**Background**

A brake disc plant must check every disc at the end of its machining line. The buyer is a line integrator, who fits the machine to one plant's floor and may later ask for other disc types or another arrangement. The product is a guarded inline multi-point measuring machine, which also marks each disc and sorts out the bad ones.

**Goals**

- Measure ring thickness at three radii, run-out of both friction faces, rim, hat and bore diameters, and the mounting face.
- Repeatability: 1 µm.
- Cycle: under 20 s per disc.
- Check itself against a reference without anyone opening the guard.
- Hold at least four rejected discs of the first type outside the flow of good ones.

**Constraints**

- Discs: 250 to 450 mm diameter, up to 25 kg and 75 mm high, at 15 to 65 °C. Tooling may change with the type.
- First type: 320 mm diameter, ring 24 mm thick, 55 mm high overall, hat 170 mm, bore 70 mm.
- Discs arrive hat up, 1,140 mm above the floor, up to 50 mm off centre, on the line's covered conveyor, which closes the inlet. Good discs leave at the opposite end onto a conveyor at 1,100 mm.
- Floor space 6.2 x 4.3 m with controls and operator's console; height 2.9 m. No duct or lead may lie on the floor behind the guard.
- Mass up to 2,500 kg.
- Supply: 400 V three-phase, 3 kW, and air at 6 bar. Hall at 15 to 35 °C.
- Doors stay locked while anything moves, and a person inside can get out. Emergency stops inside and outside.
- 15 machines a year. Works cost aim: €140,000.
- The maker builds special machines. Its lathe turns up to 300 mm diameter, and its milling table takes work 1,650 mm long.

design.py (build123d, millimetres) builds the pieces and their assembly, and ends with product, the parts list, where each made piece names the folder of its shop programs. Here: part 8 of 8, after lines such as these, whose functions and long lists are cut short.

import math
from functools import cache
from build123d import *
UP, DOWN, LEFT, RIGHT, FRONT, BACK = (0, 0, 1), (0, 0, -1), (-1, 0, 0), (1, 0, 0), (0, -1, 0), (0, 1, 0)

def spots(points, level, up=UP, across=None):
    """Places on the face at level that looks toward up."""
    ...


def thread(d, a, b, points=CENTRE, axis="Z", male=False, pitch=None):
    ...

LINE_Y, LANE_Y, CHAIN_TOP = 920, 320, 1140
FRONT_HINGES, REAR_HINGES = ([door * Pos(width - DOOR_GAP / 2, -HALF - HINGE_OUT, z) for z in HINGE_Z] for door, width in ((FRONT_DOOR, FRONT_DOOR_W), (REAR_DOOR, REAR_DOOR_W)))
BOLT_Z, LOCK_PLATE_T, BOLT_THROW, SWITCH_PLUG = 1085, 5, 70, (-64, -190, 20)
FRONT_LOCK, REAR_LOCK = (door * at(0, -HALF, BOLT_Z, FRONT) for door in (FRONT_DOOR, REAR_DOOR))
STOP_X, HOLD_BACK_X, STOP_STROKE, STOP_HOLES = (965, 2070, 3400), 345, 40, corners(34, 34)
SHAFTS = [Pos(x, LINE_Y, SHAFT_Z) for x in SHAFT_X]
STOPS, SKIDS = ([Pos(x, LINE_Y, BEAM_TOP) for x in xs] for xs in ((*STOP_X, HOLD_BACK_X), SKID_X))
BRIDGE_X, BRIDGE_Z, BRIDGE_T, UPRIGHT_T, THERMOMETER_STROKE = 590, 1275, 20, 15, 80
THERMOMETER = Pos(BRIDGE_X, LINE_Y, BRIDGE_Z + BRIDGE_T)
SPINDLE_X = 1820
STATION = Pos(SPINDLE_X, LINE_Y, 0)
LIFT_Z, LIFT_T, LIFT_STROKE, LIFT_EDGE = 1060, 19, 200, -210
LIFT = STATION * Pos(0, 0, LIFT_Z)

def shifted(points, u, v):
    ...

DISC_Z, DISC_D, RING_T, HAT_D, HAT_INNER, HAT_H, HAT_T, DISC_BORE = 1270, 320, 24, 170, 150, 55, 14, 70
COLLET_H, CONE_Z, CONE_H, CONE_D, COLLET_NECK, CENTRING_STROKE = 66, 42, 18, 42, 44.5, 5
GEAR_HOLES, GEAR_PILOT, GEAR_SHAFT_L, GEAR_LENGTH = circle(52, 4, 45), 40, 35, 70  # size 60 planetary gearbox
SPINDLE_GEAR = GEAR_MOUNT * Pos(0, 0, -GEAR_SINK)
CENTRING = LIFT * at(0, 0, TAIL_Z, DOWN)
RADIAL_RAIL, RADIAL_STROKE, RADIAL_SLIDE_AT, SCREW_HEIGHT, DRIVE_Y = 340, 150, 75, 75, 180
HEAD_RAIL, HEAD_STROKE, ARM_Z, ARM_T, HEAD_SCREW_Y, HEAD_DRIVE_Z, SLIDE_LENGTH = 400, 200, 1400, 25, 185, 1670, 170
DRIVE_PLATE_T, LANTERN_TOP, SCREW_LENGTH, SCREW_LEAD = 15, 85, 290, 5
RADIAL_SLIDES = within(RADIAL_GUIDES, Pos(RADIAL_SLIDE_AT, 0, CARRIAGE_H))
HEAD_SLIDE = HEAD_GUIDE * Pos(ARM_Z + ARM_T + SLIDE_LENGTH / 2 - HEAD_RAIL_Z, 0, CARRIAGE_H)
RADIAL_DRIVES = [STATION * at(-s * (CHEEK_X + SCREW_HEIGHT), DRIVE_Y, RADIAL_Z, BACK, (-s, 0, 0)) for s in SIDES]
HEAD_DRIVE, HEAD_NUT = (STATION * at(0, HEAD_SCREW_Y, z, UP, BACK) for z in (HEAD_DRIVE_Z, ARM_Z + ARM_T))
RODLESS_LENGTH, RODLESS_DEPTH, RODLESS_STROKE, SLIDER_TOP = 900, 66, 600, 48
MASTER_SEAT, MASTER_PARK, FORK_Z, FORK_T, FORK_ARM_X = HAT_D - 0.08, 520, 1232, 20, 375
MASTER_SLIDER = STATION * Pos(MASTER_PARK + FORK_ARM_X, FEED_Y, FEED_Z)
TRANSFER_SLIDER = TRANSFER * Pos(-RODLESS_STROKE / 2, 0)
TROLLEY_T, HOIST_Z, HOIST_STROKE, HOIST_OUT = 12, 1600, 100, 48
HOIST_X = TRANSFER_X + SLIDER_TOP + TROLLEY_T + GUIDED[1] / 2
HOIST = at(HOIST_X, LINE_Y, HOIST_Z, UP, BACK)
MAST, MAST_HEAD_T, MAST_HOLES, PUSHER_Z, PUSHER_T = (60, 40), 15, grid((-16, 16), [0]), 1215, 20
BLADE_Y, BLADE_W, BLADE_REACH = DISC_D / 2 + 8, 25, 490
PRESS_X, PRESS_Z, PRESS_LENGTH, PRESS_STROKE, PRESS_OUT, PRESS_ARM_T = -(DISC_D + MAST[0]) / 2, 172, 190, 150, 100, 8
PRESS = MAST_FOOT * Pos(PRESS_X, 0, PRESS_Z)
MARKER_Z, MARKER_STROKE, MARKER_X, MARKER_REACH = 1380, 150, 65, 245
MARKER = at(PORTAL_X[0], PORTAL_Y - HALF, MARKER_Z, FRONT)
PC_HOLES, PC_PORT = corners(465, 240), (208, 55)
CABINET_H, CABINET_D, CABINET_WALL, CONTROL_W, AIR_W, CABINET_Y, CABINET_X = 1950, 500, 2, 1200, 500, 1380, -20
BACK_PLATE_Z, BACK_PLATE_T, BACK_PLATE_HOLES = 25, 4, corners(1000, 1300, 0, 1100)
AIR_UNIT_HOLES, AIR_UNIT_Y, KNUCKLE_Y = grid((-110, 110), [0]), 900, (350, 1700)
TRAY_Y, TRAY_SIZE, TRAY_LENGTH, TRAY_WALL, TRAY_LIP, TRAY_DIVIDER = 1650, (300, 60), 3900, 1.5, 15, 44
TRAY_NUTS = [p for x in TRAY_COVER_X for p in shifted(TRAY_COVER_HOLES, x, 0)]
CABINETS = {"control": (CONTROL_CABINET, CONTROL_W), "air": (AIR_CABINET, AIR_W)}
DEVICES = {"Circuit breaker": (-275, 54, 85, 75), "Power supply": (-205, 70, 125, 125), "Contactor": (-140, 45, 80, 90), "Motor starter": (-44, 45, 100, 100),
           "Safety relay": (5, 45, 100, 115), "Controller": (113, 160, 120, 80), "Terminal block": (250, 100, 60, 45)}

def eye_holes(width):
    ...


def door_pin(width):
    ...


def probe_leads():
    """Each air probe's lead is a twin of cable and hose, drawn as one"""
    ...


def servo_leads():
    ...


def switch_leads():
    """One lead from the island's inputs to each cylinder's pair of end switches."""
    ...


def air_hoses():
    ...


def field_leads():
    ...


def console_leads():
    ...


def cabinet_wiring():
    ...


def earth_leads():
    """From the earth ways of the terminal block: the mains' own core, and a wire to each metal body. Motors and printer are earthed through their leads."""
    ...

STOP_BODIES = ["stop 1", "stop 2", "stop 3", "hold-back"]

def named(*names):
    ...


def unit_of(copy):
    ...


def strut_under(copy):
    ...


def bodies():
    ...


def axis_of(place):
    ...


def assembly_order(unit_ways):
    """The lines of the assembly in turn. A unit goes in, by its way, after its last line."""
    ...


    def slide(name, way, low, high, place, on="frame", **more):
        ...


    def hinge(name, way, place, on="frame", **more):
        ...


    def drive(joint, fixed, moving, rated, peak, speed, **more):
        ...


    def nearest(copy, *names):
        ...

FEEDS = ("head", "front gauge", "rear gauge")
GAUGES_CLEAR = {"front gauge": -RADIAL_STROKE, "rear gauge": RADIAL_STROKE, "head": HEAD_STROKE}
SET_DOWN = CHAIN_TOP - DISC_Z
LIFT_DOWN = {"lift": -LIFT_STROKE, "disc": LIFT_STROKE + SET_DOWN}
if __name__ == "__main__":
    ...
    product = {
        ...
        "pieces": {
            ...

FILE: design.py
            "Panel PC": {"bought": "19 inch panel PC 24 V 60 W", "finish": "#a4a8aa paint", "material": "aluminium 6061-T6", "grams": 8500, "threads": thread(22, 8, 0, [PC_PORT], pitch=1)},
            "PC screen": {"bought": "19 inch panel PC 24 V 60 W", "finish": "#dcd8f2 plastic", "material": "glass", "grams": 800},
            "Port cap": {"bought": "screw cap M22 x 1 for a service port", "finish": "black plastic", "material": "PA6", "grams": 10, "threads": thread(22, 0, -7, male=True, pitch=1)},
            "Lead bush": {"bought": "push-in cable grommet 16 x 5", "finish": "black rubber", "material": "rubber", "grams": 2},
            "Control cabinet": {"bought": "sheet steel enclosure 1200 x 1950 x 500 with door", "finish": "#dcdfe4 paint", "material": "steel DC01", "grams": 105000, "threads": thread(8, BACK_PLATE_Z, 8, BACK_PLATE_HOLES) + thread(12, CABINET_H, CABINET_H - 22, eye_holes(CONTROL_W), "Y")},
            "Cable gland": {"bought": "cable gland M25 x 1.5 with strain relief, 9 to 17", "finish": "#9a9da0 plastic", "material": "PA6", "grams": 16, "threads": thread(25, 0, -10, male=True, pitch=1.5)},
            "Gland nut": {"bought": "lock nut M25 x 1.5", "finish": "#9a9da0 plastic", "material": "PA6", "grams": 3, "threads": thread(25, 0, 6, pitch=1.5)},
            "Main switch": {"bought": "three-pole main switch 400 V 25 A, for a 22 mm hole", "finish": "#d9dadb plastic", "material": "PA6-GF30 V0", "grams": 210, "threads": thread(22, 0, 10, male=True, pitch=1)},
            "Switch handle": {"bought": "lockable rotary handle for a main switch", "finish": "#d8281e plastic", "material": "PA6", "grams": 70, "threads": thread(22, 0, 11, pitch=1)},
            "Earth lug": {"bought": "crimp ring lug M8 for a 6 mm2 earth wire", "finish": "tin", "material": "copper", "grams": 9},
            "DIN rail": {"bought": "top-hat rail 35 x 7.5 x 650", "finish": "zinc steel", "material": "steel DC01", "grams": 215},
            "Circuit breaker": {"bought": "three-pole circuit breaker 400 V C10, with rail clip", "finish": "#d9dadb plastic", "material": "PA6-GF30 V0", "grams": 380},
            "Power supply": {"bought": "power supply 400 V to 24 V 240 W, short-circuit proof, with rail clip", "finish": "aluminium", "material": "PA6-GF30 V0", "grams": 900},
            "Contactor": {"bought": "safety contactor 400 V 12 A with mirror contact, 24 V coil, with rail clip", "finish": "#8d9196 plastic", "material": "PA6-GF30 V0", "grams": 320},
            "Motor starter": {"bought": "motor starter 400 V with overload relay 0.6 to 1 A, 24 V coil, with rail clip", "finish": "#8d9196 plastic", "material": "PA6-GF30 V0", "grams": 450},
            "Safety relay": {"bought": "safety relay with six two-channel inputs and six safe outputs, 24 V 4 W, with rail clip", "finish": "#f2cf16 plastic", "material": "PA6-GF30 V0", "grams": 260},
            "Controller": {"bought": "PLC with inputs, outputs and fieldbus 24 V 12 W, with rail clip", "finish": "#4a5560 plastic", "material": "PA6-GF30 V0", "grams": 700},
            "Terminal block": {"bought": "terminal block with eight fused ways of 4 A and eight earth ways, 400 V, with rail clip", "finish": "#9a9da0 plastic", "material": "PA6-GF30 V0", "grams": 200},
            "Servo driver": {"bought": "servo driver 230 V 400 W, 8.5 A peak, with safe torque off", "finish": "#34363a plastic", "material": "aluminium 6061-T6", "grams": 1100},
            "Control cabinet door": {"bought": "sheet steel enclosure 1200 x 1950 x 500 with door", "finish": "#dcdfe4 paint", "material": "steel DC01", "grams": 32000},
            "Eye bolt": {"bought": "eye bolt DIN 580 M12", "finish": "zinc steel", "material": "steel C45", "grams": 170, "threads": thread(12, 0, -20, male=True)},
            "Air cabinet": {"bought": "sheet steel enclosure 500 x 1950 x 500 with door", "finish": "#dcdfe4 paint", "material": "steel DC01", "grams": 62000, "threads": thread(8, BACK_PLATE_Z, 8, shifted(AIR_UNIT_HOLES, 0, AIR_UNIT_Y)) + thread(12, CABINET_H, CABINET_H - 22, eye_holes(AIR_W), "Y")},
            "Air unit": {"bought": "air filter, regulator and dump valve, 6 bar, 24 V 3 W", "finish": "#8d9196 paint", "material": "aluminium 6061-T6", "grams": 1600},
            "Air cabinet door": {"bought": "sheet steel enclosure 500 x 1950 x 500 with door", "finish": "#dcdfe4 paint", "material": "steel DC01", "grams": 15000},
            "Cable tray": {"bought": "steel floor trunking 300 x 60 x 3900 with divider and M5 nuts", "finish": "zinc steel", "material": "steel DC01", "threads": thread(5, TRAY_SIZE[1], TRAY_SIZE[1] - 6, TRAY_NUTS)},
            "Tray edging": {"bought": "rubber edge channel for 3 mm sheet", "finish": "black rubber", "material": "rubber EPDM"},
            "Cap screw M12x60": {"bought": "ISO4762 M12x60"},
            "Cap screw M5x16": {"bought": "ISO4762 M5x16"},
            "Cap screw M8x50": {"bought": "ISO4762 M8x50"},
            "Cap screw M10x25": {"bought": "ISO4762 M10x25"},
            "Cap screw M10x35": {"bought": "ISO4762 M10x35"},
            "Cap screw M5x20": {"bought": "ISO4762 M5x20"},
            "Cap screw M10x30": {"bought": "ISO4762 M10x30"},
            "Set screw M5x8": {"bought": "ISO4026 M5x8"},
            "Set screw M5x20": {"bought": "ISO4026 M5x20"},
            "Cap screw M6x60": {"bought": "ISO4762 M6x60"},
            "Set screw M4x5": {"bought": "ISO4026 M4x5"},
            "Cap screw M4x16": {"bought": "ISO4762 M4x16"},
            "Button screw M8x20": {"bought": "ISO7380 M8x20"},
            "Countersunk screw M8x100": {"bought": "ISO10642 M8x100"},
            "Button screw M8x30": {"bought": "ISO7380 M8x30"},
            "Countersunk screw M8x50": {"bought": "ISO10642 M8x50"},
            "Cap screw M6x30": {"bought": "ISO4762 M6x30"},
            "Countersunk screw M5x30": {"bought": "ISO10642 M5x30"},
            "Cap screw M6x20": {"bought": "ISO4762 M6x20"},
            "Cap screw M8x30": {"bought": "ISO4762 M8x30"},
            "Set screw M6x10": {"bought": "ISO4026 M6x10"},
            "Set screw M6x8": {"bought": "ISO4026 M6x8"},
            "Cap screw M8x25": {"bought": "ISO4762 M8x25"},
            "Button screw M8x16": {"bought": "ISO7380 M8x16"},
            "Cap screw M8x35": {"bought": "ISO4762 M8x35"},
            "Cap screw M6x35": {"bought": "ISO4762 M6x35"},
            "Cap screw M12x50": {"bought": "ISO4762 M12x50"},
            "Cap screw M5x100": {"bought": "ISO4762 M5x100"},
            "Cap screw M5x90": {"bought": "ISO4762 M5x90"},
            "Cap screw M5x25": {"bought": "ISO4762 M5x25"},
            "Button screw M5x10": {"bought": "ISO7380 M5x10"},
            "Button screw M6x16": {"bought": "ISO7380 M6x16"},
            "Cap screw M3x8": {"bought": "ISO4762 M3x8"},
            "Button screw M5x12": {"bought": "ISO7380 M5x12"},
            "Cap screw M6x25": {"bought": "ISO4762 M6x25"},
            "Button screw M8x12": {"bought": "ISO7380 M8x12"},
            "Countersunk screw M8x60": {"bought": "ISO10642 M8x60"},
            "Cap screw M6x16": {"bought": "ISO4762 M6x16"},
            "Cap screw M8x70": {"bought": "ISO4762 M8x70"},
            "Button screw M6x20": {"bought": "ISO7380 M6x20"},
            "Cap screw M5x12": {"bought": "ISO4762 M5x12"},
            "Cap screw M8x12": {"bought": "ISO4762 M8x12"},
            "Nut M8": {"bought": "ISO4032 M8"},
            "Countersunk screw M4x10": {"bought": "ISO10642 M4x10"},
            "Button screw M6x12": {"bought": "ISO7380 M6x12"},
            "Washer M6": {"bought": "ISO7089 M6"},
            "Nut M6": {"bought": "ISO4032 M6"},
            "Button screw M6x25": {"bought": "ISO7380 M6x25"},
            "Cap screw M5x35": {"bought": "ISO4762 M5x35"},
            "Button screw M4x12": {"bought": "ISO7380 M4x12"},
            "Button screw M5x16": {"bought": "ISO7380 M5x16"},
            "Nut M5": {"bought": "ISO4032 M5"},
            "Set screw M8x10": {"bought": "ISO4026 M8x10"},
            "Button screw M4x8": {"bought": "ISO7380 M4x8"},
            "Cap screw M4x10": {"bought": "ISO4762 M4x10"},
            "Cap screw M5x60": {"bought": "ISO4762 M5x60"},
            "Cap screw M8x45": {"bought": "ISO4762 M8x45"},
            "Countersunk screw M4x16": {"bought": "ISO10642 M4x16"},
            "Cap screw M6x40": {"bought": "ISO4762 M6x40"},
            "Cap screw M8x100": {"bought": "ISO4762 M8x100"},
            "Cap screw M4x40": {"bought": "ISO4762 M4x40"},
        },
        "bodies": bodies(),
        "joins": [
            # MAG welds of the base frame and the column
            *[[f"Base cross tube-{k + 1}", f"Base leg-{k // 2 * 2 + end}", "weld"] for k in range(4) for end in (1, 2)],
            *[[f"Base long tube-{k + 1}", f"Base leg-{k // 2 + end}", "weld"] for k in range(4) for end in (1, 3)],
            *[[f"Base cross tube-{k}", f"Base long tube-{end}", "weld"] for k in (5, 6) for end in (2, 4)],
            *[[f"Base foot-{k}", f"Base leg-{k}", "weld"] for k in range(1, 5)],
            ["Support-1", "Base cross tube-5", "weld"], ["Support-2", "Base cross tube-6", "weld"], ["Support-3", "Base long tube-4", "weld"],
            ["Column-1", "Column foot-1", "weld"], ["Column cap-1", "Column-1", "weld"],
            *[[rod, strip, "weld"] for strip in named("Infeed guide", "Centre guide") for rod in named("Side rod") if unit_of(rod) == unit_of(strip)],  # TIG
            *[[dowel, "Station plate-1", "press"] for dowel in named("Dowel")],
            *[[dowel, "Column-1", "press"] for dowel in named("Cheek dowel")],
            *[[dowel, "Probe arm-1", "press"] for dowel in named("Arm dowel")],
            *[[dowel, arm, "press"] for dowel in named("Holder dowel") for arm in named("Gauge arm") if unit_of(dowel) == unit_of(arm)],
            *[[bush, probe, "clamp"] for bush, probe in zip(named("Probe bush"), named("Face probe", "Bore probe", "Long probe", "Air probe", "Rim probe"))],
            *[[pin, vee, "press"] for pin, vee in zip(named("Vee pin"), named("Stop vee", "Marking vee"))],
            *[[cap, strut_under(cap), "press"] for cap in named("End cap", "Portal cap", "Carrier cap")],
            *[[pad, strut_under(pad), "glue"] for pad in named("Panel pad", "Rail pad")],
            *[[block, strut_under(block), "clamp"] for block in named("Pane block")],
            *[[device, "DIN rail-1", "clamp"] for device in named(*DEVICES)],
            *[[coupling, nearest(coupling, *shafts), "clamp"] for coupling in named("Coupling") for shafts in (["Ball screw"], ["Radial servo shaft", "Head servo shaft"])],
            ["Gearbox input-1", "Spindle servo shaft-1", "clamp"],
            ["Encoder hub-1", "Spindle shaft-1", "clamp"],
            ["Lead bush-1", "Pedestal tube-1", "press"],
            ["PC screen-1", "Panel PC-1", "glue"],
            ["Master hub-1", "Master ring-1", "press"],
            ["Master ring-1", "Master fork-1", "rests"],
        ],
        "joints": [
            *[hinge(f"shaft {k + 1}", BACK, shaft) for k, shaft in enumerate(SHAFTS)],
            *[slide(name, UP, 0, STOP_STROKE, stop) for name, stop in zip(STOP_BODIES, STOPS)],
            slide("thermometer", UP, -THERMOMETER_STROKE, 0, THERMOMETER),
            slide("lift", UP, -LIFT_STROKE, 0, LIFT, after={**GAUGES_CLEAR, "disc": LIFT_STROKE + SET_DOWN}),
            hinge("spindle", UP, LIFT, "lift"),
            hinge("gear output", UP, SPINDLE_GEAR, "lift"),
            hinge("spindle rotor", UP, SPINDLE_GEAR * Pos(0, 0, GEAR_LENGTH), "lift"),
            slide("drawbar", UP, 0, CENTRING_STROKE, CENTRING, "spindle"),
            slide("disc", UP, 0, LIFT_STROKE + SET_DOWN, STATION * Pos(0, 0, DISC_Z), "spindle", comes_out=True, holds_by="load", after=GAUGES_CLEAR),
            slide("head", UP, 0, HEAD_STROKE, HEAD_SLIDE),
            slide("front gauge", BACK, -RADIAL_STROKE, 0, RADIAL_SLIDES[0]),
            slide("rear gauge", BACK, 0, RADIAL_STROKE, RADIAL_SLIDES[1]),
            *[hinge(f"{name} screw", axis_of(place), place) for name, place in zip(FEEDS, [HEAD_DRIVE, *RADIAL_DRIVES])],
            slide("master feed", RIGHT, -MASTER_PARK, RODLESS_STROKE - MASTER_PARK, MASTER_SLIDER, after={**GAUGES_CLEAR, **LIFT_DOWN}),
            slide("marker", UP, -MARKER_STROKE, 0, MARKER, holds_by=["Marker bar-1", "Portal post-2"]),
            slide("trolley", BACK, LANE_Y - LINE_Y, 0, TRANSFER_SLIDER),
            slide("pusher", UP, HOIST_OUT - HOIST_STROKE, HOIST_OUT, HOIST, "trolley"),
            slide("hold-down", UP, PRESS_OUT - PRESS_STROKE, PRESS_OUT, PRESS, "pusher"),
            hinge("front door", UP, FRONT_HINGES[1], range=[0, 170], after={"front bolt": BOLT_THROW}, holds_by="hand"),
            hinge("rear door", UP, REAR_HINGES[1], range=[0, 170], after={"rear bolt": BOLT_THROW}, holds_by="hand"),
            slide("front bolt", RIGHT, 0, BOLT_THROW, FRONT_LOCK, "front door"),
            slide("rear bolt", LEFT, 0, BOLT_THROW, REAR_LOCK, "rear door"),
            *[hinge(f"{name} cabinet door", DOWN, place * spots([door_pin(width)], KNUCKLE_Y[0], BACK)[0], range=[0, 120], lifts_off=True, holds_by="hand")
              for name, (place, width) in CABINETS.items()],
        ],
        "couples": [
            {"follows": "shaft 3", "drive": "shaft 4", "between": ["Sprocket-7", "Sprocket-11"], "belt": "Outfeed chain-1"},
            {"follows": "shaft 2", "drive": "shaft 3", "between": ["Sprocket-4", "Sprocket-8"], "belt": "Centre chain-1"},
            {"follows": "shaft 1", "drive": "shaft 2", "between": ["Sprocket-1", "Sprocket-3"], "belt": "Infeed chain-1"},
            {"follows": "gear output", "drive": "spindle", "between": ["Motor pulley-1", "Spindle pulley-1"], "belt": "Spindle belt-1"},
            {"follows": "spindle rotor", "drive": "gear output", "ratio": 10, "between": ["Gearbox input-1", "Gearbox output-1"], "unit": True},
            *[{"follows": f"{name} screw", "drive": name, "ratio": -360 / SCREW_LEAD, "between": [f"Ball screw-{k + 1}", f"Ball nut-{k + 1}"], "unit": True} for k, name in enumerate(FEEDS)],
        ],
        # Cylinders are rated at 6 bar, and servos after gearing that passes 90%. The spindle's driver limits its peak to what the belt bears.
        "drives": [
            drive("shaft 4", "Gearmotor-1", "Gearmotor hub-1", 26, 45, 420),
            *[drive(name, f"Stop cylinder-{k + 1}", f"Stop piston-{k + 1}", 300, 480, 130) for k, name in enumerate(STOP_BODIES)],
            drive("thermometer", "Thermometer cylinder-1", "Thermometer yoke-1", 400, 480, 200),
            drive("lift", "Lift cylinder-1", "Lift piston-1", 1500, 1870, 100, brake=True),
            drive("spindle", "Spindle servo-1", "Spindle servo shaft-1", 22, 30, 360),
            drive("drawbar", "Centring cylinder-1", "Centring piston-1", 500, 620, 10),
            drive("head", "Head servo-1", "Head servo shaft-1", 1400, 4200, 150, brake=True),
            *[drive(name, f"Radial servo-{k + 1}", f"Radial servo shaft-{k + 1}", 720, 2100, 150) for k, name in enumerate(FEEDS[1:])],
            drive("master feed", "Rodless cylinder-1", "Rodless slider-1", 400, 480, 200),
            drive("trolley", "Rodless cylinder-2", "Rodless slider-2", 400, 480, 300),
            drive("pusher", "Hoist cylinder-1", "Hoist yoke-1", 600, 680, 150, brake=True),
            drive("hold-down", "Hold down cylinder-1", "Hold down yoke-1", 90, 120, 200),
        ],
        "tools": [
            {"on": "Rest head-1", "at": [SPINDLE_X, LINE_Y, DISC_Z + HAT_H - HAT_T], "payload_kg": 25},
            {"on": "Reject pusher-1", "at": [HOIST_X + PRESS_X, LINE_Y + BLADE_Y, PUSHER_Z - PUSHER_T / 2], "payload_kg": 25},  # it slides this mass and doesn't lift it
        ],
        "carries": [{"on": ["Rest head-1"], "newtons": 245}, {"on": ["Reject pusher-1"], "newtons": 400, "way": BACK}],
        # Rails. 400 V 3-phase, 3 kVA, 10 A: main switch, circuit breaker and two safety contactors in series; from them through the starter, which the controller switches,
        # to the gearmotor (0.8 A) and, as 230 V, to four servo drivers (8.5 A peak each).
        # 230 V, 4 A: a fused way of the terminal block; printer. 24 V, 10 A: power supply and fused ways; controller, safety relay, panel PC, valve island, field modules, probe boards, brake, lamps, tower, door locks.
        # Air, 6 bar: air unit; valve island (a valve and two hoses for each cylinder; a valve and one hose each for collet, probes and the two spring-applied rod locks).
        # Servos: an orange power and brake lead and a green encoder lead each, to its own driver. Spindle encoder, probe box, island and modules: controller.
        # Probes: junction, trunk, probe board. Light sensors, both thermometers and end switches: the island's inputs.
        # Four stop buttons and both door switches: safety relay, which drops both contactors, takes the drivers' torque off and dumps the air.
        "cables": probe_leads() + servo_leads() + air_hoses() + switch_leads() + field_leads() + console_leads() + cabinet_wiring() + earth_leads(),
        "order": assembly_order({
            "spindle": UP,
            "probe ring": UP,
            "shaft 1": UP,
            "shaft 2": UP,
            "shaft 3": UP,
            "shaft 4": UP,
            "bearing cover": FRONT,
            "front funnel": UP,
            "rear funnel": UP,
            "front guide": UP,
            "rear guide": UP,
            "thermometer": UP,
            "column": BACK,
            "head": [(0, 0, 5), (0, -2, 0), (0, 0, 700)],
            "bore gauge": UP,
            "head drive": UP,
            "front gauge": FRONT,
            "front gauge drive": RIGHT,
            "rear gauge": [(0, 30, 0), (-200, 0, 0), (-500, 0, 0)],
            "rear gauge drive": LEFT,
            "setting master": UP,
            "rear portal post": UP,
            "pusher": [(0, 0, -5), (-260, 0, 0), (0, 0, 1500)],
            "marker": [(0, -40, 0), (130, 0, 0), (0, -900, 0)],
            "mullion": UP,
            "reject lane": [(0, 0, 70), (1700, 0, 0)],
            "exit lane": UP,
            "lamp 1": [(0, 0, -10), (0, -1500, 0)],
            "lamp 2": [(0, 0, -10), (0, -1500, 0)],
            "printer": UP,
            "front door": FRONT,
            "rear door": BACK,
            "console": UP,
            "back plate": LEFT,
        }),
        "show": [
            {"move": {"spindle": 360, "thermometer": -THERMOMETER_STROKE, "stop 1": STOP_STROKE, "hold-back": STOP_STROKE, "pusher": HOIST_OUT - HOIST_STROKE}, "seconds": 1.5},
            {"move": {**GAUGES_CLEAR, "drawbar": CENTRING_STROKE, "thermometer": 0, "trolley": LANE_Y - LINE_Y, "hold-down": PRESS_OUT - PRESS_STROKE}, "seconds": 2},
            {"move": {"lift": SET_DOWN, "hold-down": PRESS_OUT}, "seconds": 1.3},
            {"move": LIFT_DOWN, "seconds": 0.7},
            {"move": {"master feed": -MASTER_PARK, "trolley": 0, "stop 1": 0, "stop 2": STOP_STROKE, "shaft 4": 720}, "seconds": 2.6},
            {"move": {"pusher": HOIST_OUT, "stop 3": STOP_STROKE}, "seconds": 0.7},
        ],
        "stands": False,
        # Floor anchors, which the site supplies, aren't drawn; the levelling mounts only stand on the floor under the station's weight
        "mounted": named("Floor bracket", "Levelling mount", "Pedestal plate", "Control cabinet", "Air cabinet", "Cable tray"),
        "spec": {"grams": 2000000, "volts": 400, "watts": 3000},
    }
